Hello,

We are a research group at a technical college, and we test guidance and navigation software in pools and sheltered fresh water. We need a small battery-powered autonomous underwater robot that tows a marker float. We will build one a year for our own experiments, and we change its electronics often.

It should work at 5 m, sealed to IP68, and run for 0.6 hours at its full 175 W from a 14.8 V battery. We want at least 25 N of push ahead, turning on the spot, and diving without way on. It should stay within about 10 degrees of level as it dives, and surface by itself if the power fails. At the surface it needs satellite positioning and wireless.

Please keep it within 850 x 700 x 400 mm, without the float and line, and under 18 kg. We haul it out astern with 160 N on a snap hook of 5 mm wire, about 20 degrees above the horizontal. It also gets laid on its side, with 160 N on whatever touches first.

The electronics must be reachable by hand, without tools. We want to read its status with everything closed, and to charge and connect a network lead without opening the main housing. A failed drive must be replaceable without soldering.

It must take our single-board computer (85 x 56 mm, four M2.5 holes at 58 x 49 mm) and our 16.8 V, 3 A charger, which has a 5.5 x 2.5 mm barrel plug, centre positive.

This is a middle-priced machine: sound seals matter, show does not. Our workshop has the usual saws, lathes, mills, printers and sheet-metal tools. Firms nearby cast, mould, weld, cut, bend, grind, plate, anodise and make circuit boards.

Regards,
The field robotics group

## Design

**What the water and the pool deck ask**

Five metres of water is 0.05 MPa. That is little on a tube but a lot on a flat plate: over an opening of 313 x 263 mm it makes 4.1 kN. The other loads come out of the water, 160 N on the hook and 160 N on one side. The energy is simple: 175 W for 0.6 hours is 105 Wh. A 14.8 V, 10 Ah pack holds 148 Wh, so a run uses 71 per cent of it.

**A box that opens, or a tube that doesn't**

A tube is the natural pressure hull. Even with the drive board's shorter side, 110 mm, across it, the tube would need about 120 mm of bore, and every change would mean drawing the whole stack out of one end. This group changes things often. I take a flat box, 320 x 270 x 85 mm with a 350 x 300 mm flange, with a lid that lifts off and shows everything at once. The price is the flat lid. A plain 5 mm plate on that opening would dish about 1.6 mm at depth, so the lid gets two ribs and a thick pad round its hatch.

Sixteen M4 screws are threaded into the flange and stay there as studs, and wing nuts close the lid by hand. The 3 mm seal cord lies in a groove 2.3 mm deep, so it is squeezed by 0.7 mm when metal meets metal. A relief valve opens at 0.2 bar in case the battery gasses.

The hull is milled from solid 6061. A welded box would save metal, but its seal face would have to be machined after welding anyway. The block weighs about 24 kg (350 x 300 x 85 mm) and most of it becomes swarf; for one hull a year I accept that. The walls and floor are 3.5 mm. Sills 19 mm wide at the ends, a cross rib, a pillar at the stern and the thick corners take the screws of the frame and the foam covers in blind holes, so none of those screws can leak into the dry space.

**Four propellers and no pitch control**

Two drives, 502 mm apart, give push and turning on the spot. Two lifts, 424 mm apart, give diving and roll. Six thrusters would control pitch as well, but each motor draws 3.5 A at 12 V, or 42 W. Four take 168 W and leave about 7 W for the electronics; six would take 252 W. So I keep four and hold the robot level by weight and buoyancy: foam at bow, stern and under the hull, and two stainless steel weights low and forward on the skids. The lifts stand ahead of the centre of mass, so a hard dive still tips it.

**One thruster, four times**

All four share their main pieces; the propeller's hand, the mount bar, the tape and the cable's outlet differ. The propeller is 102 mm across with a pitch of about 90 mm. I estimate 15 N at 1,200 rpm for 0.21 N m, or about 0.24 N m with the seals. The gear motor gives 0.25 N m rated and 0.5 N m peak, through one planetary stage of 6.75:1. That margin is thin and rests on an estimate, so the torque must be measured before release, and the speed or pitch cut if it is over 0.25 N m. Port propellers are left-handed and starboard ones right-handed, so that their torques cancel.

The shaft is 316, in two 626 bearings 11 mm apart between centres. The blades' middle lies 34.5 mm ahead of the front bearing, so a 5 N side load at the propeller puts 5 x 45.5 / 11 = 21 N on that bearing, which is light duty. Two pressure lip seals run on an 8 mm ground track. A 20 degree cone leads their lips onto it, and the hub seats on the same cone.

An aluminium cup joins the motor to the nose cap and carries its heat to the water. The can is acrylic tube, wrapped in cloth tape on the drives and in foil on the lifts. Two bars hold its caps together, and one of them is also the thruster's mount. Guard and spider are polycarbonate, which springs where acrylic would crack. The guard leaves about 6 mm round the blade tips.

**Getting hauled out**

The tail is a 5 mm strip of 6061-T6 from the stern wall to an eye clear of the stern block. With 160 N along the line, the moment at its lower knee is 17 N m. Over 40 x 5²/6 = 167 mm³ that is 102 MPa, against a yield of about 275 MPa.

Laid on its side, the robot rests on a drive guard. The load reaches the propeller end of the mount bar as 160 x 178 / 138 = 206 N. It bends the 25 x 5 mm bar over a 39 mm lever, at about 77 MPa. The guard's cemented joint I can't settle on paper.

The skids are bent 5052 sheet. They keep the lift thrusters' cable elbows 16 mm off the ground. Their feet reach 100 mm aft of the hull: if they ended under its stern, about 60 N pressed down on the tail's eye would tip the robot backwards on land. They last touch the ground about 243 mm aft of the centre of mass and 213 mm ahead of the eye, so it takes about 14.8 x 9.81 x 243 / 213 = 166 N. The longer feet weigh about 70 g more in water, so the trim weights are 3 mm shorter and stand 15 mm further forward than short feet would need.

**Making one a year**

No tooling pays at this volume. Blocks are milled, round pieces turned, sheet is mostly laser-cut and, where needed, bent, and bars, angle and most of the foam are sawn. Wide bend radii suit the thick sheet: 20 mm inside on the tail, because T6 cracks in tight bends. Motors, bearings, seals, couplings, glands, switch, battery, sensors and fasteners are bought.

**Air, light and leads**

Three turrets stand on the lid. The port stern turret holds the satellite receiver under a window, the starboard one the compass and the wireless antenna, and the bow one the inertial unit. Their clear sleeves wear a metal-free mirror film that keeps the sun out and lets radio through.

A status display lies under a clear hatch pane. With the hatch's six wing nuts off, the charging and network sockets are in reach and the lid stays shut.

Each motor has an 8 mm cable through a gland at each end. The drive cables leave through the hull's sides, the lift cables through its floor. The cores end in screw-terminal plugs at the board and push-on receptacles at the motor. All the leads between lid and hull run in one loom to one latching plug, with slack to lay the lid beside the hull.

**Assembly and service**

The lid screws, rails, glands, frame and foam blocks go on the empty hull first. Each thruster is built from its nose cap backwards, closed, and hung on its mount bar. Battery, tray and boards follow, then the finished lid. A vacuum at the test plug checks the hull's seals before the first trim.

**Check against the brief**

- Size: met, 744 x 622 x 356 mm, or 362 mm high over the hook.
- Mass: met on an estimate of 14.8 kg; the first trim settles the final figure.
- Run time, 175 W and 14.8 V: met by calculation, 105 of 148 Wh.
- 5 m and IP68: to be tested. Leak probes watch both hull bays; the thruster cans have none.
- 25 N ahead: to be tested; I estimate 30 N.
- Turning on the spot and diving without way on: met by the layout.
- Within 10 degrees of level in a dive: missed with the float on. Without it I estimate 8 degrees with the lifts held to 10 N together, a limit that isn't in the model yet and must be set in the controller. At their full 30 N I estimate 30 degrees, which would miss. The limit still lets it dive; it takes only 0.03 x 14.8 x 9.81 = 4.4 N to push it under. But a taut line lifts the tail: the float's 1 N, 456 mm aft of the centre of mass, makes 0.46 N m, against 10 x 0.012 = 0.12 N m from the lifts. Both put the nose down, and together they are nearly five times the moment behind those 8 degrees. The line must be hitched close to the centre of mass instead, and the angle worked out again with its pull. The first dive must then confirm it with the float on.
- Surfacing without power: to be tested. The weights are sawn so that it floats about 3 per cent light.
- Satellite positioning and wireless: to be tested afloat.
- 160 N astern: met along the line, 102 MPa in the tail; missed for a straight lift. Pulled straight up, the same load brings the tail's root close to yield, so a hand belongs under the hull. The tail must be thickened to the margin usual for lifting, with its bends, the hook's fit and the trim worked out again.
- 160 N on its side: to be tested at the guard.
- Towing a marker float: met near the surface, missed at depth. Its line is about half a metre long, so at 5 m the float goes under; a deep run needs a longer line. It must be over 5 m and towed slowly: the float lifts only about 1 N (0.12 litres of water less its own 16 g), while 5 m of 3 mm cord, upright at 1 m/s, drags about 0.5 x 1000 x 1² x 1.2 x 0.003 x 5 = 9 N, with a drag coefficient of 1.2. Tows at depth have to settle length and speed, and turns at the surface that the slack line clears the propellers.
- Access by hand: met for the boards, the battery's leads and the sensors in the turrets. Thumbscrews hold the upper ends of the turrets' straps, where plain screws would need a hex key; with them out, the cap pulls off.
- Status with everything closed: met; the 64 x 43.5 mm screen lies under a 74 x 44 mm window in the hatch's frame.
- Charging and network without opening the main housing: missed. The lid stays shut, but the hatch opens the same dry space, so the robot must be dried first. The panel under the hatch must become a splash-tight wall, sockets and leads included; how to keep the display on its wet side dry has to be worked out. The hatch's seal then needs its own leak test.
- Drive replaced without solder: met, though the lid must come off.
- Computer and charger: met; the tray has the 58 x 49 mm holes and the panel under the hatch the 5.5 x 2.5 mm barrel socket, centre positive and good for 5 A.
- Cost: not costed; the bought parts and outside work must be priced before release.

One more weak spot remains. The motor windings may run near 130 °C at full thrust, which class F allows but a bench run must confirm.

The model that follows still lacks four changes: the thicker tail, the longer line with its hitch further forward, the splash-tight panel and the limit on the lifts. Its release waits for the tail, because people could get hurt. The other three must be done before we hand it over.

design.py (build123d, millimetres) builds the pieces and their assembly, and ends with product, the parts list, where each made piece names the folder of its shop programs. Its other words: bodies: what moves as one, the first standing still; joins: how the copies of a body hold; joints: a tree, each at 0 in the pose drawn; holds_by: the pair that keeps a setting, or hand, or load; stops: copies that meet at the end of a range; cables: drawn only; order: each copy with the way it comes from, and how far; show: about six seconds of the product at work; yearly: how many are made in a year; spec: the ratings, loads, sizes and flows of such a product; drives: what moves each axis; balances: it walks, flies, swims or balances. Part 1 of 4:

FILE: design.py
"""Flat-hulled autonomous underwater robot with two drive and two lift thrusters. X forward, Y to port, Z up."""

import math

from build123d import *


# Threads and O-rings
PITCH = {2.5: 0.45, 3: 0.5, 4: 0.7, 5: 0.8, 10: 1, 16: 1.5}
CLEAR = {2.5: 2.9, 3: 3.4, 4: 4.5, 5: 5.5}
WIDE_CLEAR = 3.6  # M3 in thick plastic
THREAD_DEPTH = {3: 7, 4: 10.5, 5: 12.5}  # of blind holes
SINK_D = 9  # ISO 10642 M4 heads
CORD, GROOVE_W, GROOVE_D = 2, 2.7, 1.5  # 2 mm O-rings, squeezed by a quarter
EDGE = 0.5  # chamfer on turned edges
BEND_R = {1.5: 1.5, 3: 4, 5: 20}  # inside bend radius for each sheet; the 5 mm tail is 6061-T6

# Hull
LID_TOP = 260  # over the feet, which reach below the lift thrusters
LID_L, LID_W, LID_T, LID_R = 350, 300, 5, 12
HULL_L, HULL_W, HULL_R = 320, 270, 6
HULL_H = 85
FLANGE_T = 5
WALL, FLOOR, ROOM_R = 3.5, 3.5, 30  # for 5 m of water
SILL_H, SILL_W, BAY_R = 19, 19, 20  # sills and a cross rib take blind screws from outside
SILL_HOLE_IN = 15  # from the end walls, so that a drill's holder passes them
PILLAR_W, PILLAR_D, PILLAR_R = 36, 12, 12  # thickens the stern wall behind the tail
SEAL_L, SEAL_W, SEAL_R = 321, 271, 35.5  # middle line of the lid seal
SEAL_CORD, SEAL_GROOVE_W, SEAL_GROOVE_D = 3, 4, 2.3
RIM = LID_TOP - LID_T
KEEL = RIM - HULL_H
SILL_TOP = KEEL + SILL_H
BAY_END = HULL_L / 2 - WALL - SILL_W
NUT_INSET, NUT_CORNER = 8, 28
NUT_XS = [(LID_L / 2 - NUT_CORNER) * k / 3 for k in (-3, -1, 1, 3)]
NUT_YS = [round((LID_W / 2 - NUT_CORNER) * k / 3, 1) for k in (-3, -1, 1, 3)]
LID_BOLTS = [(x, s * (LID_W / 2 - NUT_INSET)) for s in (1, -1) for x in NUT_XS] + [(s * (LID_L / 2 - NUT_INSET), y) for s in (1, -1) for y in NUT_YS]
LID_NUT_TURNS = [-20, 0, 45, 50, 55, 45, 20, -35, 10, -20, 0, -45, -60, 45, -15, 5]
GLAND_X, GLAND_Z = -94, 218  # M16 x 1.5 glands of the drive cables
FLOOR_GLAND = (-30, 94)  # M16 x 1.5 glands of the lift cables
PORT_X = 4  # M10 x 1 ports in the floor for the depth sensor and the test plug
VALVE_X, VALVE_D, VALVE_H = -14, 20, 14  # M16 x 1.5 relief valve in the starboard wall

# Lid and hatch
HATCH_X, HATCH_L, HATCH_W, HATCH_R = -28, 148, 88, 5
PANE_T, GASKET_T, FRAME_T = 5, 1, 4
VIEW_SHIFT, VIEW_L, VIEW_W = 14, 74, 44
HATCH_STUDS = [(x, y) for y in (37.5, -37.5) for x in (-67.5, 0, 67.5)]
HATCH_NUT_TURNS = [-50, 70, 55, 50, 0, 65]
OPENING_L, OPENING_W, OPENING_R = 112, 52, 8
HATCH_SEAL_L, HATCH_SEAL_W, HATCH_SEAL_R = 122, 62, 13
PAD_L, PAD_W, PAD_T, PAD_R = 150, 96, 7, 6.5  # stiffens the lid round the hatch
LID_RIB_XS, LID_RIB_L, LID_RIB_W = (-56, 28), 250, 8
PANEL_L, PANEL_W, PANEL_T = 130, 84, 3
PANEL_SCREWS = [(x, y) for y in (36, -36) for x in (-34, 34)]
CHARGE_AT, NETWORK_AT = (-42, 13), (-42, -11)  # reached with the hatch off
CHARGE_PLAY = 0.4  # round the neck of the charging socket, a 5.5 x 2.5 barrel socket with an M12 x 1 thread
CHARGE_PIN = 2.45  # centre pin
CHARGE_MOUTH = 6.3  # opening for the plug
CHARGE_FLANGE = 13.8  # flange diameter
CHARGE_FLANGE_H = 2  # flange height
CHARGE_NECK = 12  # major diameter of the neck's thread
CHARGE_FLATS = 11  # across the neck's two flats
CHARGE_LEN = 14  # neck length behind the panel's front
CHARGE_DEEP = 10  # depth that the plug enters
CHARGE_PANEL = 2
CHARGE_NUT = 14  # nut, across flats
CHARGE_NUT_H = 4.3  # nut height
CHARGE_TAGS = [[0, 0], [0, -4], [0, 4]]  # solder tags, as [x, y]: centre pin, sleeve, switch
CHARGE_TAG = [2.2, 0.4, 4.5]  # tag: width, thickness, length
DISPLAY_L, DISPLAY_W, DISPLAY_INSET, DISPLAY_POST = 78, 47, 3.5, 6  # the white face under the window
DISPLAY_HOLES = [(e * (DISPLAY_L / 2 - DISPLAY_INSET), s * (DISPLAY_W / 2 - DISPLAY_INSET)) for e in (-1, 1) for s in (-1, 1)]
DISPLAY_LEAD_X, LEAD_SLOT_L, LEAD_SLOT_W = 30, 18, 8  # passes the display's plug
ADAPTER_AT, ADAPTER_L, ADAPTER_W, ADAPTER_H = (5, -15), 18, 40, 8  # under the panel
LOOM_CLIP_Y, LOOM_CLIP_DEPTH = -60, 7.5  # M4 in the forward rib
SWITCH_X = -117

# Turrets
STERN_TURRET, BOW_TURRET_X = (-100, 99), 102
TURRET_D, TURRET_AF, SLEEVE_D, SLEEVE_L = 66, 62, 60, 50
BOW_TURRET_D, BOW_TURRET_AF, BOW_SLEEVE_D, BOW_SLEEVE_L = 76, 68, 65, 34
TURRET_FLANGE, STRAP_W, STRAP_T = 6, 20, 2
FILM_T, FILM_GAP = 0.1, 6  # mirror film on the clear sleeves keeps the sun out and lets radio through; the lower O-ring stays in view
TUBE_WALL, SPIGOT_PLAY, LAND = 3, 0.08, 3  # spigots are H8/f7 in their tubes
TURRET_SPIGOT, TURRET_BORE, TURRET_PCD, FOOT_RING = 9, 32, 42, 52
CAP_RECESS, WINDOW_CAP_RECESS, WINDOW_CAP_DEPTH = 44, 36, 5
WINDOW_RING_T, WINDOW_VIEW, WINDOW_PCD = 3, 27, 44
WINDOW_D, WINDOW_T, WINDOW_SEAT, WINDOW_BORE, WINDOW_SEAL = 36, 3, 36.4, 25, 28
BOSS_D, BOSS_BORE, BOSS_PROUD, BOSS_ROOF = 26.6, 23, 1.5, 1.5  # the window's hollow boss fills the ring, sheds water and houses the patch antenna
WINDOW_H = WINDOW_T + WINDOW_RING_T + BOSS_PROUD
SHELF_D, SHELF_T, SHELF_HOLE, SHELF_HOLE_Y = 50, 2, 11, 14.5
RECEIVER_PAD_W, RECEIVER_PAD_H, RECEIVER_PAD_T = 14, 16, 8  # on edge, it lifts the patch antenna to the top of the ring
ANTENNA_Y, ANTENNA_D, ANTENNA_H = -14.5, 8, 24  # upright in the starboard turret, above the waterline
TALL_POST, SHORT_POST, BOARD_POST = 25, 10, 10

# Thruster: z runs along the shaft from the nose cap's flange toward the propeller, x toward the mount bar
DRIVE_X, DRIVE_Y, DRIVE_Z = -224, 251, 200
LIFT_Y, LIFT_Z = 212, 203
THRUSTER_L, CAP_D, CAP_AF, CAP_FLANGE = 150, 72, 62, 12
CAN_D = 60
CAN_L = THRUSTER_L - 2 * CAP_FLANGE
CAN_BORE, CAN_SEAT, CAP_SPIGOT, TAIL_RECESS, TAIL_WALL = 52, 12, 10, 40, 3  # the recess takes the motor's end and its receptacles
STEP_D, STEP_H, NOSE_D, NOSE_TIP_D, NOSE_H = 50, 6, 26, 21, 20
TAIL_BOSS_D, TAIL_BOSS_H = 40, 6  # the gland's seat
BEARING_BORE, BEARING_D, BEARING_W = 6, 19, 6  # 626, in a K7 seat
SPACER_D, SPACER_BORE, SPACER_L = 18.9, 16, 5  # between the outer rings
SHAFT_SPACER_D, SHAFT_SPACER_BORE = 9, 6.1  # between the inner rings
LIP_D, LIP_W, LIP_Z, NOSE_HOLE = 16, 7, 4, 9  # two 8 x 16 x 7 pressure lip seals, packed with waterproof grease
SHOULDER_Z, TRACK_D = 3, 8  # the ground seal track is the bearing's shoulder, and neither bearing nor hub passes over it
CONE_ANGLE, CONE_BLEND = 20, 3  # a ground and blended cone leads the lips from the hub's seat up onto the track (DIN 3760), and the hub seats on it
BEARING_ZS = (SHOULDER_Z - 2 * BEARING_W - SPACER_L, SHOULDER_Z - BEARING_W)
CLIP_GROOVE, CLIP_SLOT, CLIP_T = 20, 1.1, 1  # DIN 472 19 x 1
SHAFT_GROOVE, SHAFT_SLOT, SHAFT_CLIP_T = 5.7, 0.8, 0.7  # DIN 471 6 x 0.7
NOSE_RECESS, NOSE_RECESS_Z, PILOT_D, PILOT_H = 28, -17, 35, 1.5
NOSE_BACK = -CAP_FLANGE - CAP_SPIGOT
MOUNT_D, MOUNT_L, MOUNT_PLATE, MOUNT_PCD, KEY_SLOT_W, KEY_SLOT_L = 50, 29, 4, 43, 6, 24.5
MOTOR_Z = NOSE_BACK - MOUNT_L
MOTOR_D, GEAR_L, MOTOR_L, MOTOR_BOSS, MOTOR_PCD = 36, 26.5, 57, 22, 28
MOTOR_SHAFT, MOTOR_SHAFT_L, MOTOR_FLAT, MOTOR_TAG = 8, 20, 3, 12
COUPLING_Z, COUPLING_D, COUPLING_L, SET_SCREW_IN = -47.5, 19, 25, 4
SHAFT_START, SHAFT_FLAT, SHAFT_FLAT_L, SEAT_D = -30, 2.5, 10, 5.96
RELIEF_Z, RELIEF_W, RELIEF_D, SHAFT_END = 44, 2, 3.8, 54  # M5 end
JOURNAL_D, END_D = 6.005, 5.98  # ground k5 for the bearings, and free in the coupling
CENTRE_DEPTH = 1.5  # the shaft is ground between centres
PIN_D, PIN_L, PIN_Z, PIN_PLAY = 2, 14, 26.5, 0.5  # the locknut draws the hub onto the cone with 2 N m, clear of the pin
HUB_Z, HUB_D, HUB_L, HUB_TIP_D, HUB_TAPER = 22, 18, 23, 12, 3.5
PIN_SLOT_W, BLADE_SLOT_W, BLADE_ROOT = 2.5, 1.6, 5.5
BLADES, BLADE_Z, BLADE_T, BLADE_ANGLE = 3, 12.5, 1.5, 27  # a pitch of 90 at 0.7 R: about 15 N for 0.21 N m at 1200 rpm
BLADE_EDGE = [(9.5, 8.5), (20, 15), (32, 21.5), (43, 19.5), (49.5, 10), (51, 0)]  # radius and half chord
ROLL_SKEW, ROLL_START, ROLL_R = 40, 14, 90  # a roll about a skew line gives camber, twist and rake
GUARD_D, GUARD_WALL, GUARD_L, GUARD_EDGE = 120, 3, 56, 0.3
GUARD_SEAT = 115  # bored for the spider
SPIDER_T, SPOKE_W, SPOKE_R, SPIDER_PCD, SHOE_W, SHOE_T, CEMENT = 8, 12, 3, 40, 28, 4, 0.15  # polycarbonate like the guard, so that a knock only springs it
SPIDER_WASHER_D, SPIDER_WASHER_T = 9, 0.8  # ISO 7093 M3
BAR_W, BAR_T, MOUNT_BAR_T, BAR_PITCH = 25, 4, 5, 14
TIE_FACE, BAR_FACE = CAP_AF / 2 + BAR_T, CAP_AF / 2 + MOUNT_BAR_T
TAPE_T, TAPE_BANDS = 0.5, ((-44, 30), (-120, 56))  # start and width
ELBOW_DROP, ELBOW_REACH, ELBOW_D, ELBOW_BORE = 20, 21, 21, 11  # turns a lift thruster's cable inboard, clear of the ground
SWIVEL_AF, SWIVEL_D, SWIVEL_Z, SWIVEL_L, SWIVEL_BEAD = 22, 17.2, 5, 8, 0.5  # the elbow's stud is screwed down on its washer like a gland, and the elbow is aimed by turning it on the stud's O-ring

# Frame
LEG_W, LEG_T, LEG_Y, FRAME_PITCH = 40, 3, 115, 20
KNEE_Z, RUNNER_XS = 95, (-270, 155)  # each side's two legs run on into one skid, which reaches aft so that it takes about 166 N down on the tail's eye to tip the robot
BLOCK_PITCH = 10  # two screws in each leg's inboard row of holes
BLOCK_W, BLOCK_L, BLOCK_EDGE = 20, 24, 6  # they go into a block under the rail, which braces the leg against the hull's floor
FRAME_Z, ROOT_H = KEEL + 10, 20
ARM_T, ARM_ROOT_Y, ARM_END_H, ARM_END_L = 16, 97, 24, 10
ARM_SLOT_W, ARM_SLOT_D, ARM_SLOT_R, ARM_SLOT_ENDS = 8, 8, 20, (17, 46)
ARM_X = -HULL_L / 2 - LEG_T - ARM_T / 2
ARM_END_Y = DRIVE_Y - BAR_FACE
RAIL_W, RAIL_H, RAIL_T, RAIL_SCREW_X = 30, 15, 2, 150
BEAM_W, BEAM_H, BEAM_L = 15, 20, 450  # carries the lift thrusters
BEAM_X, BEAM_Z = BAR_FACE + BEAM_W / 2, KEEL - RAIL_T - BEAM_H / 2
MOUNT_ZS = (DRIVE_X - ARM_X, BEAM_Z - LIFT_Z)  # where the mount bar meets an outrigger, or the beam
STRETCHER_Z, STRETCHER_W, STRETCHER_T, STRETCHER_STEP = 112, 32, 10, 25
TRIM_X, TRIM_PITCH, TRIM_HOLES = 30, 15, 8  # a row of holes in each runner for the trim weight
WEIGHT_X, WEIGHT_L, WEIGHT_W, WEIGHT_H = 105, 59, 40, 45  # low and forward, it holds the robot level against the lift thrust
CLIP_W, CLIP_BAND, CLIP_REACH, BEAM_CLIP_Y = 9.5, 1, 11, 161  # P-clips hold the thrusters' cables to the beam and the stretchers
TAIL_W, TAIL_T, TAIL_Z, TAIL_SCREW_Z, TAIL_TOP = 40, 5, 185, 218, 236
TAIL_ROOT_W, TAIL_TAPER_XS = 60, (-190, -265)  # it widens under the stern block
TAIL_KNEE_X, TAIL_NECK_X, EYE_Z, EYE_X, EYE_D, TAIL_END_X, TAIL_CORNER = -321, -445, 353, -468, 22, -488, 10

# Buoyancy blocks, of extruded polystyrene, 35 kg/m3 and 250 kPa
COVER_T = 1.5
STERN_X, STERN_FRONT, STERN_TOP, STERN_H, STERN_LEAN = -269, -176, 257, 50, 6
STERN_FOAM_H, VENT_D, VENT_INSET, CORNER_GAP = 62, 5, 9, 0.3
STERN_FOAM_FRONT, STERN_FOAM_STEP, STERN_LAP_ROOT = -169, 246, -184  # the foam reaches in under the flange
STERN_FOAM_CHAMFER = 6  # clears the tail's bend
LAP_TOP, LAP_BOTTOM, STERN_LAP_X, BOW_LAP_X = 249, 199, -140, 144
LAP_SCREW_X, LAP_SCREW_ZS = 150, (244, 232)  # M4, under the flange
BOW_TIP_X, BOW_SHOULDER_X, BOW_FOAM_H, DECK_INSET, DECK_T = 256, 173, 55, 18, 1
LAP_TAPE_W = 18
KEEL_FOAM_XS, KEEL_FOAM_W, KEEL_FOAM_H, KEEL_FOAM_RAKE = (-66, 160), 150, 62, 20  # carries the trim weights, and floats the robot 3 per cent light in fresh water
KEEL_NOTCH_W, KEEL_NOTCH_D = 18, 23  # for the cross beam

# Electrics
BATTERY_X, BATTERY_L, BATTERY_W, BATTERY_H, CRADLE_T = 91, 66, 165, 42, 12
CLAMP_W, CLAMP_T, CLAMP_Y, CLAMP_SQUEEZE, CLAMP_PAD_T = 20, 1.5, 50, 1, 3
TRAY_BACK, TRAY_W, TRAY_T, TRAY_SCREW_Y = -153, 160, 3, 72
BOARD_X, BOARD_L, BOARD_W, BOARD_T, BOARD_INSET, BOARD_CORNER = -81, 110, 150, 1.6, 5, 3
BOARD_HOLES = [(s * (BOARD_L / 2 - BOARD_INSET), k * (BOARD_W / 2 - BOARD_INSET)) for s in (-1, 1) for k in (-1, 0, 1)]
COMPUTER_X, COMPUTER_L, COMPUTER_W = 6, 56, 85
COMPUTER_HOLES = [(x, y) for x in (-24.5, 24.5) for y in (-39, 19)]  # Raspberry Pi, 58 x 49
BOARD_Z = SILL_TOP + TRAY_T + BOARD_POST
PROBE_AT, FORE_PROBE_X, GUTTER_W = (-100, -108), 131, 80  # one in each bay; the fore one lies in the gutter ahead of the battery
HARNESS_AT, HARNESS_L, HARNESS_W, HARNESS_H, HARNESS_PITCH = (8, -64), 34, 17, 9, 41  # one latching plug takes all the lid's leads

# Marker float
FLOAT_AT, FLOAT_TURN, FLOAT_L, FLOAT_D, FLOAT_BORE = (-506, 78, 326), -12, 78, 56, 13
FLOAT_SEAM_W, FLOAT_SEAM_H = 3, 0.4  # the mould's parting, round its middle
LINE_D, LINE_COURSE = 3, [(-434, -48, 300), (-483, -114, 285), (-592, -120, 290), (-671, -47, 308), (-606, 47, 318)]

UP, DOWN = (Align.CENTER, Align.CENTER, Align.MIN), (Align.CENTER, Align.CENTER, Align.MAX)
SIDES = (1, -1)  # port, starboard


def facing(at, out, x=None):
    """A place whose z points out of the work."""
    return Plane(origin=at, x_dir=x or ((0, 1, 0) if out[0] else (1, 0, 0)), z_dir=out).location


def each(places, *local):
    """Every local place on every one of places."""
    return [place * spot for place in places for spot in local]


def circle_of(pcd, count, start=45):
    return [(pcd / 2 * math.cos(a), pcd / 2 * math.sin(a)) for a in (math.radians(start + 360 * k / count) for k in range(count))]


def drilled_depth(d, depth):
    return depth + 3 * PITCH[d]


def tap(places, d, depth):
    """Blind tapped holes: the thread, the tap drill beyond it and the drill's point."""
    core, deep = (d - PITCH[d]) / 2, drilled_depth(d, depth)
    with BuildPart(mode=Mode.PRIVATE) as hole:
        with BuildSketch(Plane.XZ):
            Polygon((0, 0), (0, -deep - 0.6 * core), (core, -deep), (core, -depth), (d / 2, -depth), (d / 2, 0), align=None)
        revolve(axis=Axis.Z)
    return [place * hole.part for place in places]


def bores(places, d, depth):
    return [place * Solid.make_cylinder(d / 2, depth, Plane.XY.offset(-depth)) for place in places]


def turned(profile):
    """A solid of revolution about z from (radius, z) points."""
    with BuildPart(mode=Mode.PRIVATE) as solid:
        with BuildSketch(Plane.XZ):
            Polygon(*profile, align=None)
        revolve(axis=Axis.Z)
    return solid.part


def bent(middle, thickness):
    """The section of a bent strip, from its middle line."""
    with BuildSketch(mode=Mode.PRIVATE) as section:
        with BuildLine():
            FilletPolyline(*middle, radius=BEND_R[thickness] + thickness / 2)
        trace(line_width=thickness)
    return section.sketch


def track(length, width, radius, wide):
    """A seal groove round a rectangle."""
    with BuildSketch(mode=Mode.PRIVATE) as groove:
        RectangleRounded(length + wide, width + wide, radius + wide / 2)
        RectangleRounded(length - wide, width - wide, radius - wide / 2, mode=Mode.SUBTRACT)
    return groove.sketch


# ---------------------------------------------------------------- hull and lid

LEG_HOLES = [facing((e * HULL_L / 2, s * LEG_Y + k * FRAME_PITCH / 2, FRAME_Z - KEEL), (e, 0, 0)) for e in (-1, 1) for s in SIDES for k in (-1, 1)]
TAIL_HOLES = [facing((-HULL_L / 2, k * FRAME_PITCH / 2, TAIL_SCREW_Z - KEEL), (-1, 0, 0)) for k in (-1, 1)]
LAP_HOLES = [facing((e * LAP_SCREW_X, s * HULL_W / 2, z - KEEL), (0, s, 0)) for e in (-1, 1) for s in SIDES for z in LAP_SCREW_ZS]
RAIL_HOLES = [facing((e * RAIL_SCREW_X, s * LEG_Y, 0), (0, 0, -1)) for s in SIDES for e in (-1, 1)]
BEAM_HOLES = [facing((BEAM_X, s * LEG_Y, 0), (0, 0, -1)) for s in SIDES]
SILL_SCREW_X = HULL_L / 2 - WALL - SILL_HOLE_IN
TRAY_SCREWS = [(x, s * TRAY_SCREW_Y) for x in (-SILL_SCREW_X, BEAM_X) for s in SIDES]
CLAMP_XS = (BEAM_X + 2, SILL_SCREW_X)
CLAMP_SCREWS = [(x, s * CLAMP_Y) for s in SIDES for x in CLAMP_XS]
SIDE_GLANDS = [facing((GLAND_X, s * HULL_W / 2, GLAND_Z - KEEL), (0, s, 0)) for s in SIDES]
VALVE_PORT = facing((VALVE_X, -HULL_W / 2, GLAND_Z - KEEL), (0, -1, 0))
FLOOR_GLANDS = [facing((FLOOR_GLAND[0], s * FLOOR_GLAND[1], 0), (0, 0, -1)) for s in SIDES]
PORTS = [facing((PORT_X, s * FLOOR_GLAND[1], 0), (0, 0, -1)) for s in SIDES]
SILL_TAPS = ([Pos(x, y, SILL_H) for x, y in TRAY_SCREWS + CLAMP_SCREWS], 3, 10)
FLOOR_TAPS = [(RAIL_HOLES, 4, THREAD_DEPTH[4]), (BEAM_HOLES, 5, THREAD_DEPTH[5])]
WALL_TAPS = [(LEG_HOLES, 5, THREAD_DEPTH[5]), (TAIL_HOLES, 5, 10), (LAP_HOLES, 4, 8)]
BAYS = ((-BAY_END, BEAM_X - BEAM_W / 2), (BEAM_X + BEAM_W / 2, BAY_END))


def hull_room():
    with BuildSketch(mode=Mode.PRIVATE) as room:
        RectangleRounded(HULL_L - 2 * WALL, HULL_W - 2 * WALL, ROOM_R)
        back = -HULL_L / 2 + WALL
        with BuildLine():  # the pillar, blended into the wall
            foot = PILLAR_W / 2 + 2 * PILLAR_R
            FilletPolyline((back, foot + PILLAR_R), (back, foot - PILLAR_R), (back + PILLAR_D, PILLAR_W / 2), (back + PILLAR_D, -PILLAR_W / 2), (back, PILLAR_R - foot), (back, -foot - PILLAR_R), radius=PILLAR_R)
            Polyline((back, -foot - PILLAR_R), (back - 1, -foot - PILLAR_R), (back - 1, foot + PILLAR_R), (back, foot + PILLAR_R))
        make_face(mode=Mode.SUBTRACT)
    return room.sketch


def make_hull():
    with BuildPart() as hull:
        with BuildSketch():
            RectangleRounded(HULL_L, HULL_W, HULL_R)
        extrude(amount=HULL_H)
        with BuildSketch(Plane.XY.offset(HULL_H)):
            RectangleRounded(LID_L, LID_W, LID_R)
        extrude(amount=-FLANGE_T)
        extrude(Pos(0, 0, SILL_H) * hull_room(), amount=HULL_H, dir=(0, 0, 1), mode=Mode.SUBTRACT)
        with BuildSketch(Plane.XY.offset(FLOOR)):
            for back, front in BAYS:
                with Locations(((back + front) / 2, 0)):
                    RectangleRounded(front - back, HULL_W - 2 * WALL, BAY_R)
        extrude(amount=SILL_H - FLOOR, mode=Mode.SUBTRACT)
        extrude(Pos(0, 0, HULL_H) * track(SEAL_L, SEAL_W, SEAL_R, SEAL_GROOVE_W), amount=-SEAL_GROOVE_D, mode=Mode.SUBTRACT)
        add(bores([Pos(x, y, HULL_H) for x, y in LID_BOLTS], 4, FLANGE_T), mode=Mode.SUBTRACT)  # M4, so that the lid screws stay in as studs
        add(bores([*SIDE_GLANDS, VALVE_PORT], 16, WALL) + bores(FLOOR_GLANDS, 16, FLOOR) + bores(PORTS, 10, FLOOR), mode=Mode.SUBTRACT)  # tapped, with a lock nut behind
        for places, d, depth in [*FLOOR_TAPS, *WALL_TAPS, SILL_TAPS]:
            add(tap(places, d, depth), mode=Mode.SUBTRACT)
    return hull.part


TURRETS = [(STERN_TURRET[0], s * STERN_TURRET[1]) for s in SIDES] + [(BOW_TURRET_X, 0)]
TURRET_SCREWS = circle_of(TURRET_PCD, 6, 0)
LOOM_CLIP = facing((LID_RIB_XS[1], LOOM_CLIP_Y, -PAD_T), (0, 0, -1), (0, -1, 0))
DISPLAY_POSTS = [(VIEW_SHIFT + x, y) for x, y in DISPLAY_HOLES]


def lid_pad():
    with BuildSketch(mode=Mode.PRIVATE) as pad:
        with Locations((HATCH_X, 0)):
            RectangleRounded(PAD_L, PAD_W, HATCH_R)
        with Locations(*[(x, 0) for x in LID_RIB_XS]):
            SlotOverall(LID_RIB_L, LID_RIB_W, rotation=90)
        fillet([v for v in pad.vertices() if abs(abs(v.Y) - PAD_W / 2) < 0.01 and min(abs(v.X - x) for x in LID_RIB_XS) < LID_RIB_W], PAD_R)
    return pad.sketch


def make_lid():
    with BuildPart() as lid:
        with BuildSketch():
            RectangleRounded(LID_L, LID_W, LID_R)
        extrude(amount=LID_T)
        extrude(lid_pad(), amount=PAD_T, dir=(0, 0, -1))
        with BuildSketch(Plane.XY.offset(LID_T)):
            with Locations((HATCH_X, 0)):
                RectangleRounded(OPENING_L, OPENING_W, OPENING_R)
            with Locations(*LID_BOLTS):
                Circle(CLEAR[4] / 2)
            with Locations(*TURRETS):
                Circle(TURRET_BORE / 2)
                with Locations(*TURRET_SCREWS):
                    Circle(CLEAR[3] / 2)
            with Locations((SWITCH_X, 0)):
                Circle(5)  # M10 x 1
        extrude(amount=-LID_T - PAD_T, mode=Mode.SUBTRACT)
        with BuildSketch(Plane.XY.offset(LID_T)):
            with Locations(*TURRETS):
                Circle(FOOT_RING / 2 + GROOVE_W)
                Circle(FOOT_RING / 2, mode=Mode.SUBTRACT)
            with Locations((HATCH_X, 0)):
                add(track(HATCH_SEAL_L, HATCH_SEAL_W, HATCH_SEAL_R, GROOVE_W))
        extrude(amount=-GROOVE_D, mode=Mode.SUBTRACT)
        add(tap([Pos(HATCH_X + x, y, LID_T) for x, y in HATCH_STUDS], 3, THREAD_DEPTH[3]), mode=Mode.SUBTRACT)
        add(tap([facing((HATCH_X + x, y, -PAD_T), (0, 0, -1)) for x, y in PANEL_SCREWS], 3, THREAD_DEPTH[3]), mode=Mode.SUBTRACT)
        add(tap([LOOM_CLIP], 4, LOOM_CLIP_DEPTH), mode=Mode.SUBTRACT)
    return lid.part


def hatch_layer(thickness, window):
    with BuildPart() as layer:
        with BuildSketch():
            RectangleRounded(HATCH_L, HATCH_W, HATCH_R)
            with Locations(*HATCH_STUDS):
                Circle(WIDE_CLEAR / 2, mode=Mode.SUBTRACT)
            if window:
                with Locations((VIEW_SHIFT, 0)):
                    RectangleRounded(VIEW_L, VIEW_W, HATCH_R, mode=Mode.SUBTRACT)
        extrude(amount=thickness)
    return layer.part


def make_hatch_pane():
    return hatch_layer(PANE_T, window=False)


def make_hatch_gasket():
    return hatch_layer(GASKET_T, window=True)


def make_hatch_frame():
    return hatch_layer(FRAME_T, window=True)


def charging_hole():
    with BuildSketch(mode=Mode.PRIVATE) as hole:
        Circle((CHARGE_NECK + CHARGE_PLAY) / 2)
        Rectangle(2 * CHARGE_NECK, CHARGE_FLATS + CHARGE_PLAY, mode=Mode.INTERSECT)
    return hole.sketch


def make_service_panel():
    with BuildPart() as panel:
        with BuildSketch():
            RectangleRounded(PANEL_L, PANEL_W, HATCH_R)
            with Locations(*PANEL_SCREWS):
                Circle(CLEAR[3] / 2, mode=Mode.SUBTRACT)
            with Locations(CHARGE_AT):
                add(charging_hole(), mode=Mode.SUBTRACT)
            with Locations(NETWORK_AT):
                Circle(4.1, mode=Mode.SUBTRACT)  # M8 panel socket
            with Locations(*DISPLAY_POSTS):
                Circle(CLEAR[2.5] / 2, mode=Mode.SUBTRACT)
            with Locations((DISPLAY_LEAD_X, 0)):
                SlotOverall(LEAD_SLOT_L, LEAD_SLOT_W, rotation=90, mode=Mode.SUBTRACT)
        extrude(amount=PANEL_T)
    return panel.part


# ---------------------------------------------------------------- turrets


def plug_outline(flange_d, flange_t, tube_d, spigot):
    """Flange and spigot with its O-ring groove and 20 degree lead-in, from the outer face up."""
    r, seat = flange_d / 2, tube_d / 2 - TUBE_WALL
    fit, root, groove, end = seat - SPIGOT_PLAY / 2, seat - GROOVE_D, flange_t + LAND, flange_t + spigot
    return [(r - EDGE, 0), (r, EDGE), (r, flange_t), (fit, flange_t), (fit, groove), (root, groove), (root, groove + GROOVE_W), (fit, groove + GROOVE_W), (fit, end - 1.5), (fit - EDGE, end)]


def strap_holes(across):
    return [facing((0, s * across / 2, TURRET_FLANGE / 2), (0, s, 0)) for s in SIDES]


def turret_plug(bow, inside):
    """A turret's base or cap; inside is its hollow, from the spigot's end back to the outer face."""
    d, across, tube = (BOW_TURRET_D, BOW_TURRET_AF, BOW_SLEEVE_D) if bow else (TURRET_D, TURRET_AF, SLEEVE_D)
    with BuildPart(mode=Mode.PRIVATE) as plug:
        add(turned(plug_outline(d, TURRET_FLANGE, tube, TURRET_SPIGOT) + inside))
        Box(across if bow else 2 * d, across, 2 * d, mode=Mode.INTERSECT)
        add(tap(strap_holes(across), 3, THREAD_DEPTH[3]), mode=Mode.SUBTRACT)
    return plug.part


PLUG_H = TURRET_FLANGE + TURRET_SPIGOT
BASE_INSIDE = [(TURRET_BORE / 2, PLUG_H), (TURRET_BORE / 2, 0)]
CAP_INSIDE = [(CAP_RECESS / 2, PLUG_H), (CAP_RECESS / 2, TURRET_FLANGE), (0, TURRET_FLANGE), (0, 0)]
WINDOW_CAP_INSIDE = [(WINDOW_CAP_RECESS / 2, PLUG_H), (WINDOW_CAP_RECESS / 2, PLUG_H - WINDOW_CAP_DEPTH), (WINDOW_BORE / 2, PLUG_H - WINDOW_CAP_DEPTH), (WINDOW_BORE / 2, 0)]
WINDOW_SCREWS = circle_of(WINDOW_PCD, 4)


def turret_base(bow):
    with BuildPart() as base:
        add(turret_plug(bow, BASE_INSIDE))
        with Locations(*TURRET_SCREWS):
            Hole(1.5)  # M3 right through: screws below, standoffs above
    return base.part


def make_turret_base():
    return turret_base(bow=False)


def make_bow_turret_base():
    return turret_base(bow=True)


def make_turret_cap():
    return turret_plug(False, CAP_INSIDE)


def make_bow_turret_cap():
    return turret_plug(True, CAP_INSIDE)


def make_window_cap():
    with BuildPart() as cap:
        add(turret_plug(False, WINDOW_CAP_INSIDE))
        Cylinder(WINDOW_SEAT / 2, WINDOW_T, align=UP, mode=Mode.SUBTRACT)
        with BuildSketch(Plane.XY.offset(WINDOW_T)):
            Circle(WINDOW_SEAL / 2 + GROOVE_W)
            Circle(WINDOW_SEAL / 2, mode=Mode.SUBTRACT)
        extrude(amount=GROOVE_D, mode=Mode.SUBTRACT)
        add(tap([facing((x, y, 0), (0, 0, -1)) for x, y in WINDOW_SCREWS], 3, THREAD_DEPTH[3] - 1), mode=Mode.SUBTRACT)
    return cap.part


def make_window_ring():
    with BuildPart() as ring:
        with BuildSketch():
            Circle(TURRET_D / 2)
            Circle(WINDOW_VIEW / 2, mode=Mode.SUBTRACT)
            with Locations(*WINDOW_SCREWS):
                Circle(CLEAR[3] / 2, mode=Mode.SUBTRACT)
        extrude(amount=WINDOW_RING_T)
    return ring.part


WINDOW_OUTLINE = [(BOSS_D / 2 - EDGE, WINDOW_H), (BOSS_D / 2, WINDOW_H - EDGE), (BOSS_D / 2, WINDOW_T), (WINDOW_D / 2, WINDOW_T), (WINDOW_D / 2, 0)]


def make_window():
    with BuildPart() as window:
        add(turned([(0, WINDOW_H), *WINDOW_OUTLINE, (0, 0)]))
        Cylinder(BOSS_BORE / 2, WINDOW_H - BOSS_ROOF, align=UP, mode=Mode.SUBTRACT)
    return window.part


def tube_mouth(d, z, way):
    """A sealing bore's 20 degree lead-in at the end z of a tube."""
    return [(d / 2 - TUBE_WALL + EDGE, z), (d / 2 - TUBE_WALL, z + way * 1.5)]


def sleeve(d, length):
    return turned([(d / 2, 0), (d / 2, length), *tube_mouth(d, length, -1), *tube_mouth(d, 0, 1)[::-1]])


def make_turret_sleeve():
    return sleeve(SLEEVE_D, SLEEVE_L)


def make_bow_turret_sleeve():
    return sleeve(BOW_SLEEVE_D, BOW_SLEEVE_L)


def strap(sleeve_length):
    with BuildPart() as piece:
        with BuildSketch():
            RectangleRounded(STRAP_W, sleeve_length + 2 * TURRET_FLANGE, 1)
            with GridLocations(0, sleeve_length + TURRET_FLANGE, 1, 2):
                Circle(CLEAR[3] / 2, mode=Mode.SUBTRACT)
        extrude(amount=STRAP_T)
    return piece.part


def make_turret_strap():
    return strap(SLEEVE_L)


def make_bow_turret_strap():
    return strap(BOW_SLEEVE_L)


def make_sensor_shelf():
    with BuildPart() as shelf:
        with BuildSketch():
            Circle(SHELF_D / 2)
            with GridLocations(TURRET_PCD, 0, 2, 1):
                Circle(CLEAR[3] / 2, mode=Mode.SUBTRACT)
            with Locations((0, SHELF_HOLE_Y)):
                Circle(SHELF_HOLE / 2, mode=Mode.SUBTRACT)
        extrude(amount=SHELF_T)
    return shelf.part


def make_receiver_pad():
    with BuildPart() as pad:
        Box(RECEIVER_PAD_W, RECEIVER_PAD_H, RECEIVER_PAD_T, align=UP)
    return pad.part


# ---------------------------------------------------------------- thruster

MOUNT_SCREWS, MOTOR_SCREWS, SPIDER_SCREWS = circle_of(MOUNT_PCD, 4), circle_of(MOTOR_PCD, 4), circle_of(SPIDER_PCD, 4)
PILOT_FIT = PILOT_D / 2 - 0.03
NOSE_BACK_OUTLINE = [(r, -z) for r, z in plug_outline(CAP_D, CAP_FLANGE, CAN_D, CAP_SPIGOT)] + [(PILOT_FIT, NOSE_BACK), (PILOT_FIT, NOSE_BACK - PILOT_H + EDGE), (PILOT_FIT - EDGE, NOSE_BACK - PILOT_H)]
NOSE_FRONT_OUTLINE = [(NOSE_TIP_D / 2, NOSE_H), (NOSE_D / 2, STEP_H + SPIDER_T + 1), (NOSE_D / 2, STEP_H), (STEP_D / 2 - EDGE, STEP_H), (STEP_D / 2, STEP_H - EDGE), (STEP_D / 2, 0)]
NOSE_BORES = [(NOSE_RECESS / 2, NOSE_BACK - PILOT_H), (NOSE_RECESS / 2, NOSE_RECESS_Z), (BEARING_D / 2 + 0.3, NOSE_RECESS_Z), (BEARING_D / 2, NOSE_RECESS_Z + 0.3), (BEARING_D / 2, SHOULDER_Z), (LIP_D / 2 + 0.3, SHOULDER_Z),
              (LIP_D / 2, LIP_Z), (LIP_D / 2, LIP_Z + 2 * LIP_W), (NOSE_HOLE / 2, LIP_Z + 2 * LIP_W)]
TAIL_INSIDE = [(TAIL_RECESS / 2, CAP_FLANGE + CAP_SPIGOT), (TAIL_RECESS / 2, TAIL_WALL), (8, TAIL_WALL), (8, -TAIL_BOSS_H)]  # M16 x 1.5 for the gland
TAIL_BOSS_OUTLINE = [(TAIL_BOSS_D / 2 - EDGE, -TAIL_BOSS_H), (TAIL_BOSS_D / 2, EDGE - TAIL_BOSS_H), (TAIL_BOSS_D / 2, 0)]


def bar_holes(z):
    return [facing((s * CAP_AF / 2, k * BAR_PITCH / 2, z), (s, 0, 0)) for s in SIDES for k in (-1, 1)]


def make_nose_cap():
    with BuildPart() as cap:
        add(turned(NOSE_FRONT_OUTLINE + NOSE_BACK_OUTLINE + NOSE_BORES + [(NOSE_HOLE / 2, NOSE_H)]))
        with Locations((0, 0, BEARING_ZS[0])):
            Cylinder(CLIP_GROOVE / 2, CLIP_SLOT, align=DOWN, mode=Mode.SUBTRACT)
        Box(CAP_AF, CAP_AF, 2 * CAP_D, mode=Mode.INTERSECT)
        add(tap(bar_holes(-CAP_FLANGE / 2) + [Pos(x, y, STEP_H) for x, y in SPIDER_SCREWS], 3, THREAD_DEPTH[3] + 1), mode=Mode.SUBTRACT)
        add(tap([facing((x, y, NOSE_BACK), (0, 0, -1)) for x, y in MOUNT_SCREWS], 3, THREAD_DEPTH[3]), mode=Mode.SUBTRACT)
    return cap.part


def make_tail_cap():
    with BuildPart() as cap:
        add(turned(TAIL_BOSS_OUTLINE + plug_outline(CAP_D, CAP_FLANGE, CAN_D, CAP_SPIGOT) + TAIL_INSIDE))
        Box(CAP_AF, CAP_AF, 2 * CAP_D, mode=Mode.INTERSECT)
        add(tap(bar_holes(CAP_FLANGE / 2), 3, THREAD_DEPTH[3] + 1), mode=Mode.SUBTRACT)
    return cap.part


def can_seat(z, way):
    return tube_mouth(CAN_D, z, way) + [(CAN_D / 2 - TUBE_WALL, z + way * CAN_SEAT), (CAN_BORE / 2, z + way * (CAN_SEAT + 1))]


def make_can():
    return turned([(CAN_D / 2, 0), (CAN_D / 2, CAN_L), *can_seat(CAN_L, -1), *can_seat(0, 1)[::-1]])


MOUNT_INSIDE = [(PILOT_D / 2 + EDGE, MOUNT_L), (PILOT_D / 2, MOUNT_L - EDGE), (PILOT_D / 2, MOUNT_PLATE), (MOTOR_BOSS / 2 + 0.05, MOUNT_PLATE), (MOTOR_BOSS / 2 + 0.05, 0)]


def make_motor_mount():
    with BuildPart() as mount:
        add(turned([(MOUNT_D / 2 - EDGE, 0), (MOUNT_D / 2, EDGE), (MOUNT_D / 2, MOUNT_L - EDGE), (MOUNT_D / 2 - EDGE, MOUNT_L), *MOUNT_INSIDE]))
        with Locations(*MOUNT_SCREWS):
            Hole(CLEAR[3] / 2)
        with Locations(*MOTOR_SCREWS):
            Cylinder(CLEAR[3] / 2, MOUNT_PLATE, align=UP, mode=Mode.SUBTRACT)
        with BuildSketch(Plane.YZ):  # lets a key reach the coupling's set screws
            with Locations((0, MOUNT_L)):
                SlotOverall(2 * KEY_SLOT_L, KEY_SLOT_W, rotation=90)
        extrude(amount=MOUNT_D, mode=Mode.SUBTRACT)
    return mount.part


JOURNAL, TRACK, JOURNAL_Z = JOURNAL_D / 2, TRACK_D / 2, BEARING_ZS[0] - SHAFT_SLOT
SHAFT_INNER = [(END_D / 2 - EDGE, SHAFT_START), (END_D / 2, SHAFT_START + EDGE), (END_D / 2, JOURNAL_Z), (SHAFT_GROOVE / 2, JOURNAL_Z), (SHAFT_GROOVE / 2, BEARING_ZS[0]), (JOURNAL, BEARING_ZS[0]), (JOURNAL, SHOULDER_Z), (TRACK, SHOULDER_Z)]
SHAFT_CONE_L, HUB_CONE_L = ((TRACK - d / 2) / math.tan(math.radians(CONE_ANGLE)) for d in (SEAT_D, BEARING_BORE))
SHAFT_OUTER = [(TRACK, HUB_Z), (SEAT_D / 2, HUB_Z + SHAFT_CONE_L), (SEAT_D / 2, RELIEF_Z - 1.5), (2.4, RELIEF_Z),
               (RELIEF_D / 2, RELIEF_Z), (RELIEF_D / 2, RELIEF_Z + RELIEF_W), (2.5, RELIEF_Z + RELIEF_W), (2.5, SHAFT_END - 0.6), (1.9, SHAFT_END)]


def make_propeller_shaft():
    with BuildPart() as shaft:
        centre = CENTRE_DEPTH * math.tan(math.radians(30))
        add(turned([(0, SHAFT_START + CENTRE_DEPTH), (centre, SHAFT_START), *SHAFT_INNER, *SHAFT_OUTER, (centre, SHAFT_END), (0, SHAFT_END - CENTRE_DEPTH)]))
        fillet(shaft.edges().filter_by(GeomType.CIRCLE).filter_by_position(Axis.Z, HUB_Z - EDGE, HUB_Z + EDGE), CONE_BLEND)
        with Locations((SHAFT_FLAT, 0, SHAFT_START)):
            Box(JOURNAL, 2 * JOURNAL, SHAFT_FLAT_L, align=(Align.MIN, Align.CENTER, Align.MIN), mode=Mode.SUBTRACT)
        with Locations(facing((0, 0, PIN_Z), (1, 0, 0))):
            Hole(PIN_D / 2)
    return shaft.part


def spacer(d, bore):
    r = d / 2
    return turned([(bore / 2, 0), (r - EDGE, 0), (r, EDGE), (r, SPACER_L - EDGE), (r - EDGE, SPACER_L), (bore / 2, SPACER_L)])


def make_bearing_spacer():
    return spacer(SPACER_D, SPACER_BORE)


def make_shaft_spacer():
    return spacer(SHAFT_SPACER_D, SHAFT_SPACER_BORE)


def blade_places(hand):
    """hand is 1 for a left-handed propeller and -1 for a right-handed one."""
    return [Rot(0, 0, 360 * k / BLADES) * Pos(0, 0, BLADE_Z) * Rot(-hand * BLADE_ANGLE, 0, 0) for k in range(BLADES)]


PIN_SLOT_D = PIN_Z + PIN_D / 2 + PIN_PLAY - HUB_Z
HUB_OUTLINE = [(HUB_D / 2 - EDGE, 0), (HUB_D / 2, EDGE), (HUB_D / 2, HUB_L - HUB_TAPER), (HUB_TIP_D / 2, HUB_L)]
HUB_CONE = [(BEARING_BORE / 2, HUB_CONE_L), (TRACK, 0)]


def hub(hand):
    with BuildPart() as piece:
        add(turned([*HUB_OUTLINE, (BEARING_BORE / 2, HUB_L), *HUB_CONE]))
        Box(2 * HUB_D, PIN_SLOT_W, PIN_SLOT_D, align=UP, mode=Mode.SUBTRACT)
        with Locations(*[place * Pos(BLADE_ROOT, 0, 0) for place in blade_places(hand)]):
            Box(HUB_D, 2 * HUB_D, BLADE_SLOT_W, align=(Align.MIN, Align.CENTER, Align.CENTER), mode=Mode.SUBTRACT)
    return piece.part


def make_left_hub():
    return hub(1)


def make_right_hub():
    return hub(-1)


def blade_outline():
    root = BLADE_EDGE[0][1]
    with BuildSketch(mode=Mode.PRIVATE) as outline:
        with BuildLine():
            edge = Spline(*BLADE_EDGE, *[(u, -v) for u, v in BLADE_EDGE[-2::-1]])
            Polyline(edge @ 1, (BLADE_ROOT, -root), (BLADE_ROOT, root), edge @ 0)
        make_face()
    return outline.sketch


def make_left_blade():
    with BuildPart() as blade:
        with BuildSketch(Plane.XZ.rotated((0, 0, ROLL_SKEW))):
            with BuildLine():
                flat = Line((-GUARD_D / 4, 0), (ROLL_START, 0))
                JernArc(flat @ 1, flat % 1, ROLL_R + BLADE_T / 2, 30)
            trace(line_width=BLADE_T)
        extrude(amount=GUARD_D / 2, both=True)
        extrude(blade_outline(), amount=GUARD_D / 4, both=True, mode=Mode.INTERSECT)
    return blade.part


def make_right_blade():
    with BuildPart() as blade:
        add(mirror(make_left_blade(), about=Plane.XZ, mode=Mode.PRIVATE))
    return blade.part


def make_guard():
    with BuildPart() as guard:
        with BuildSketch():
            Circle(GUARD_D / 2)
            Circle(GUARD_D / 2 - GUARD_WALL, mode=Mode.SUBTRACT)
        extrude(amount=GUARD_L)
        Cylinder(GUARD_SEAT / 2, SPIDER_T, align=UP, mode=Mode.SUBTRACT)
        rims = guard.edges().filter_by(GeomType.CIRCLE).group_by(Axis.Z)
        chamfer(rims[0] + rims[-1], GUARD_EDGE)
    return guard.part


def make_spider():
    rim = GUARD_SEAT / 2 - CEMENT
    with BuildPart() as spider:
        with BuildSketch() as flat:
            with PolarLocations(0, 2, 45, 180):  # four shoes, cemented into the guard
                Rectangle(GUARD_D, SHOE_W)
            Circle(rim - SHOE_T, mode=Mode.SUBTRACT)
            with PolarLocations(0, 2, 45, 180):
                Rectangle(GUARD_D, SPOKE_W)
            Circle(rim, mode=Mode.INTERSECT)
            Circle(STEP_D / 2)
            roots = [v for v in flat.vertices() if abs(math.hypot(v.X, v.Y) - STEP_D / 2) < 0.01 and min(abs(v.X), abs(v.Y)) > 1]
            fillet(roots, SPOKE_W / 2)
            necks = [v for v in flat.vertices() if abs(math.hypot(v.X, v.Y) - rim + SHOE_T) < 0.01 and abs(abs(abs(v.X) - abs(v.Y)) - SPOKE_W / math.sqrt(2)) < 0.01]
            fillet(necks, SPOKE_R)
            Circle(NOSE_D / 2 + 0.2, mode=Mode.SUBTRACT)
            with Locations(*SPIDER_SCREWS):
                Circle(WIDE_CLEAR / 2, mode=Mode.SUBTRACT)
        extrude(amount=SPIDER_T)
    return spider.part


BAR_ENDS = [Pos(k * BAR_PITCH / 2, e * (THRUSTER_L - CAP_FLANGE) / 2) for e in (-1, 1) for k in (-1, 1)]


def make_tie_bar():
    with BuildPart() as bar:
        with BuildSketch():
            RectangleRounded(BAR_W, THRUSTER_L, 1)
            with Locations(*BAR_ENDS):
                Circle(CLEAR[3] / 2, mode=Mode.SUBTRACT)
        extrude(amount=BAR_T)
    return bar.part


DRIVE_BAR_HOLES, LIFT_BAR_HOLES = ([facing((k * BAR_PITCH / 2, z + THRUSTER_L / 2, 0), (0, 0, -1)) for k in (-1, 1)] for z in MOUNT_ZS)


def mount_bar(frame_holes):
    with BuildPart() as bar:
        Box(BAR_W, THRUSTER_L, MOUNT_BAR_T, align=UP)
        with Locations(*BAR_ENDS):
            Hole(CLEAR[3] / 2)
        with Locations(*frame_holes):
            CounterSinkHole(CLEAR[4] / 2, SINK_D / 2, counter_sink_angle=90)
    return bar.part


def make_drive_mount_bar():
    return mount_bar(DRIVE_BAR_HOLES)


def make_lift_mount_bar():
    return mount_bar(LIFT_BAR_HOLES)

# ---------------------------------------------------------------- frame

ARM_RISE = DRIVE_Z - FRAME_Z
ARM_STATIONS = [(ARM_ROOT_Y, 0, ROOT_H), (HULL_W / 2, 0, ROOT_H), (ARM_END_Y - ARM_END_L, ARM_RISE, ARM_END_H), (ARM_END_Y, ARM_RISE, ARM_END_H)]  # out, up and depth
ARM_OUTLINE = [(out, up + s * depth / 2) for s in (-1, 1) for out, up, depth in ARM_STATIONS[::-s]]
ARM_SLOPE = math.degrees(math.atan2(ARM_RISE + (ARM_END_H - ROOT_H) / 2, ARM_END_Y - ARM_END_L - HULL_W / 2))
ARM_SLOT_PATH = [(Pos(HULL_W / 2, ROOT_H / 2) * Rot(0, 0, ARM_SLOPE) * Pos(along, ARM_SLOT_R - ARM_SLOT_D)).position for along in ARM_SLOT_ENDS]
ARM_ROOT_HOLES = [(LEG_Y + k * FRAME_PITCH / 2, 0) for k in (-1, 1)]
ARM_END_HOLES = [facing((ARM_END_Y, ARM_RISE + k * BAR_PITCH / 2, 0), (1, 0, 0)) for k in (-1, 1)]


def make_outrigger():
    with BuildPart() as arm:
        with BuildSketch() as side:
            Polygon(*ARM_OUTLINE, align=None)
            fillet(side.vertices().filter_by_position(Axis.X, HULL_W / 2 - 1, ARM_END_Y - 1), ROOT_H)
            with Locations(*ARM_ROOT_HOLES):
                Circle(CLEAR[5] / 2, mode=Mode.SUBTRACT)
        extrude(amount=ARM_T / 2, both=True)
        with BuildSketch():  # the channel along its top
            SlotCenterPoint((ARM_SLOT_PATH[0] + ARM_SLOT_PATH[1]) / 2, ARM_SLOT_PATH[1], 2 * ARM_SLOT_R)
        extrude(amount=ARM_SLOT_W / 2, both=True, mode=Mode.SUBTRACT)
        add(tap(ARM_END_HOLES, 4, THREAD_DEPTH[4]), mode=Mode.SUBTRACT)
    return arm.part


BEAM_BOLTS = [Pos(0, s * LEG_Y, BEAM_H / 2) for s in SIDES]
BEAM_TAPS = [facing((-BEAM_W / 2, s * LIFT_Y + k * BAR_PITCH / 2, 0), (-1, 0, 0)) for s in SIDES for k in (-1, 1)]
BEAM_CLIPS = [facing((0, s * BEAM_CLIP_Y, BEAM_H / 2), (0, 0, 1), (0, s, 0)) for s in SIDES]


def make_cross_beam():
    with BuildPart() as beam:
        Box(BEAM_W, BEAM_L, BEAM_H)
        add(bores(BEAM_BOLTS, CLEAR[5], BEAM_H) + bores(BEAM_TAPS, 4, BEAM_W) + tap(BEAM_CLIPS, 4, THREAD_DEPTH[4]), mode=Mode.SUBTRACT)
    return beam.part


RAIL_HOLE_Y = HULL_W / 2 + RAIL_T - LEG_Y
RAIL_BORES = [(e * x, d) for e in (-1, 1) for x, d in ((RAIL_SCREW_X, CLEAR[4]), (BEAM_X, CLEAR[5]))]


def make_rail():
    with BuildPart() as rail:
        with BuildSketch(Plane.YZ):
            Polygon((0, 0), (RAIL_W, 0), (RAIL_W, RAIL_T), (RAIL_T, RAIL_T), (RAIL_T, RAIL_H), (0, RAIL_H), align=None)
        extrude(amount=HULL_L / 2, both=True)
        for x, d in RAIL_BORES:
            with Locations((x, RAIL_HOLE_Y, 0)):
                Hole(d / 2)
    return rail.part


LEG = [((HULL_L + LEG_T) / 2, FRAME_Z + ROOT_H / 2), ((HULL_L + LEG_T) / 2, KNEE_Z)]
SKID_LINE = [(-x, z) for x, z in LEG] + [(x, LEG_T / 2) for x in RUNNER_XS] + LEG[::-1]
BLOCK_Z = KEEL - RAIL_T - BLOCK_W / 2
LEG_BORES = [(FRAME_Z, CLEAR[5]), *[(BLOCK_Z + k * BLOCK_PITCH / 2, CLEAR[4]) for k in (1, -1)], (STRETCHER_Z + STRETCHER_STEP, CLEAR[4]), (STRETCHER_Z, CLEAR[4])]  # the stretcher has two heights
TRIM_XS = [TRIM_X + TRIM_PITCH * k for k in range(TRIM_HOLES)]


def make_skid():
    with BuildPart() as skid:
        extrude(Plane.XZ * bent(SKID_LINE, LEG_T), amount=LEG_W / 2, both=True)
        for z, d in LEG_BORES:
            add(bores([facing((e * (HULL_L / 2 + LEG_T), k * FRAME_PITCH / 2, z), (e, 0, 0)) for e in (-1, 1) for k in (-1, 1)], d, LEG_T), mode=Mode.SUBTRACT)
        with Locations(*[facing((x, 0, 0), (0, 0, -1)) for x in TRIM_XS]):
            CounterSinkHole(CLEAR[4] / 2, SINK_D / 2, counter_sink_angle=90)
    return skid.part


BLOCK_TAPS = [facing((BLOCK_W / 2, -FRAME_PITCH / 2, k * BLOCK_PITCH / 2), (1, 0, 0)) for k in (-1, 1)]


def make_leg_block():
    with BuildPart() as piece:
        with Locations((0, -FRAME_PITCH / 2 - BLOCK_EDGE, 0)):
            Box(BLOCK_W, BLOCK_L, BLOCK_W, align=(Align.CENTER, Align.MIN, Align.CENTER))
        Hole(CLEAR[4] / 2)  # for the rail's screw
        add(tap(BLOCK_TAPS, 4, THREAD_DEPTH[4]), mode=Mode.SUBTRACT)
    return piece.part


STRETCHER_HOLES = [facing((e * HULL_L / 2, k * FRAME_PITCH / 2, 0), (e, 0, 0)) for e in (-1, 1) for k in (-1, 1)]
STRETCHER_CLIP = facing((FLOOR_GLAND[0] + CLIP_REACH, -STRETCHER_W / 2, 0), (0, -1, 0), (-1, 0, 0))
WEIGHT_TAPS = [facing((k * TRIM_PITCH, 0, 0), (0, 0, -1)) for k in (-1, 1)]


def make_stretcher():
    with BuildPart() as bar:
        Box(HULL_L, STRETCHER_W, STRETCHER_T)
        add(tap([*STRETCHER_HOLES, STRETCHER_CLIP], 4, THREAD_DEPTH[4]), mode=Mode.SUBTRACT)
    return bar.part


def make_trim_weight():
    with BuildPart() as weight:
        Box(WEIGHT_L, WEIGHT_W, WEIGHT_H, align=UP)
        add(tap(WEIGHT_TAPS, 4, THREAD_DEPTH[4]), mode=Mode.SUBTRACT)
    return weight.part


TAIL_LINE = [(-HULL_L / 2 - TAIL_T / 2, TAIL_TOP), (-HULL_L / 2 - TAIL_T / 2, TAIL_Z), (TAIL_KNEE_X, TAIL_Z), (TAIL_NECK_X, EYE_Z), (TAIL_END_X, EYE_Z)]


def make_tail():
    with BuildPart() as tail:
        extrude(Plane.XZ * bent(TAIL_LINE, TAIL_T), amount=TAIL_ROOT_W / 2, both=True)
        with BuildSketch():
            side = [(0, TAIL_ROOT_W / 2), (TAIL_TAPER_XS[0], TAIL_ROOT_W / 2), (TAIL_TAPER_XS[1], TAIL_W / 2), (TAIL_END_X + TAIL_CORNER, TAIL_W / 2), (TAIL_END_X, TAIL_W / 2 - TAIL_CORNER)]
            Polygon(*side, *[(x, -y) for x, y in side[::-1]], align=None)
        extrude(amount=EYE_Z + TAIL_T, mode=Mode.INTERSECT)
        add(bores([Pos(EYE_X, 0, EYE_Z + TAIL_T / 2)], EYE_D, TAIL_T), mode=Mode.SUBTRACT)
        add(bores([Pos(0, 0, KEEL) * place * Pos(0, 0, TAIL_T) for place in TAIL_HOLES], CLEAR[5], TAIL_T), mode=Mode.SUBTRACT)
    return tail.part


# ---------------------------------------------------------------- buoyancy blocks

LEAN = math.tan(math.radians(STERN_LEAN))
COVER_Y, COVER_BEND = HULL_W / 2 + COVER_T, BEND_R[COVER_T] + COVER_T  # outside, and the bends' outer radius
STERN_KNEE = STERN_X + COVER_BEND * math.tan(math.radians(90 - STERN_LEAN) / 2)  # where the flat top ends
STERN_HEM = STERN_TOP - STERN_H
STERN_LINE = [(STERN_FRONT, STERN_TOP - COVER_T / 2), (STERN_X + COVER_T / 2 * math.tan(math.radians(90 - STERN_LEAN) / 2), STERN_TOP - COVER_T / 2), (STERN_X + COVER_T / 2 - STERN_H * LEAN, STERN_HEM)]
STERN_SIDE = [(STERN_KNEE, STERN_TOP - COVER_BEND), (STERN_KNEE, STERN_TOP - 2 * COVER_BEND), (STERN_X - 2 * COVER_BEND * LEAN, STERN_TOP - 2 * COVER_BEND), (STERN_X - STERN_H * LEAN, STERN_HEM), (STERN_LAP_ROOT, STERN_HEM),
              (STERN_LAP_ROOT, LAP_BOTTOM), (STERN_LAP_X, LAP_BOTTOM), (STERN_LAP_X, LAP_TOP), (STERN_FRONT, LAP_TOP), (STERN_FRONT, STERN_TOP - COVER_BEND)]
VENTS = [(STERN_X + VENT_INSET, s * (COVER_Y - VENT_INSET)) for s in SIDES]


def make_stern_cover():
    across = [(-COVER_Y + COVER_T / 2, STERN_TOP - 2 * COVER_BEND), (-COVER_Y + COVER_T / 2, STERN_TOP - COVER_T / 2), (COVER_Y - COVER_T / 2, STERN_TOP - COVER_T / 2), (COVER_Y - COVER_T / 2, STERN_TOP - 2 * COVER_BEND)]
    with BuildPart() as cover:
        extrude(Plane.XZ * bent(STERN_LINE, COVER_T), amount=HULL_W / 2 - CORNER_GAP, both=True)
        with Locations(*[(STERN_X, s * COVER_Y, STERN_TOP) for s in SIDES]):  # corner reliefs
            Box(4 * STERN_H, 2 * COVER_BEND, 4 * COVER_BEND, mode=Mode.SUBTRACT)
        extrude(Plane.YZ.offset(STERN_KNEE) * bent(across, COVER_T), amount=STERN_FRONT - STERN_KNEE, dir=(1, 0, 0))
        with BuildSketch(*[Plane.XZ.offset(s * (COVER_Y - COVER_T / 2)) for s in SIDES]):
            Polygon(*STERN_SIDE, align=None)
            with Locations(*[(-LAP_SCREW_X, z) for z in LAP_SCREW_ZS]):
                Circle(CLEAR[4] / 2, mode=Mode.SUBTRACT)
        extrude(amount=COVER_T / 2, both=True)
        add(bores([Pos(x, y, STERN_TOP) for x, y in VENTS], VENT_D, COVER_T), mode=Mode.SUBTRACT)
    return cover.part


FOAM_BEVEL = COVER_BEND / (1 - LEAN)  # 45 degrees, to clear the cover's bend
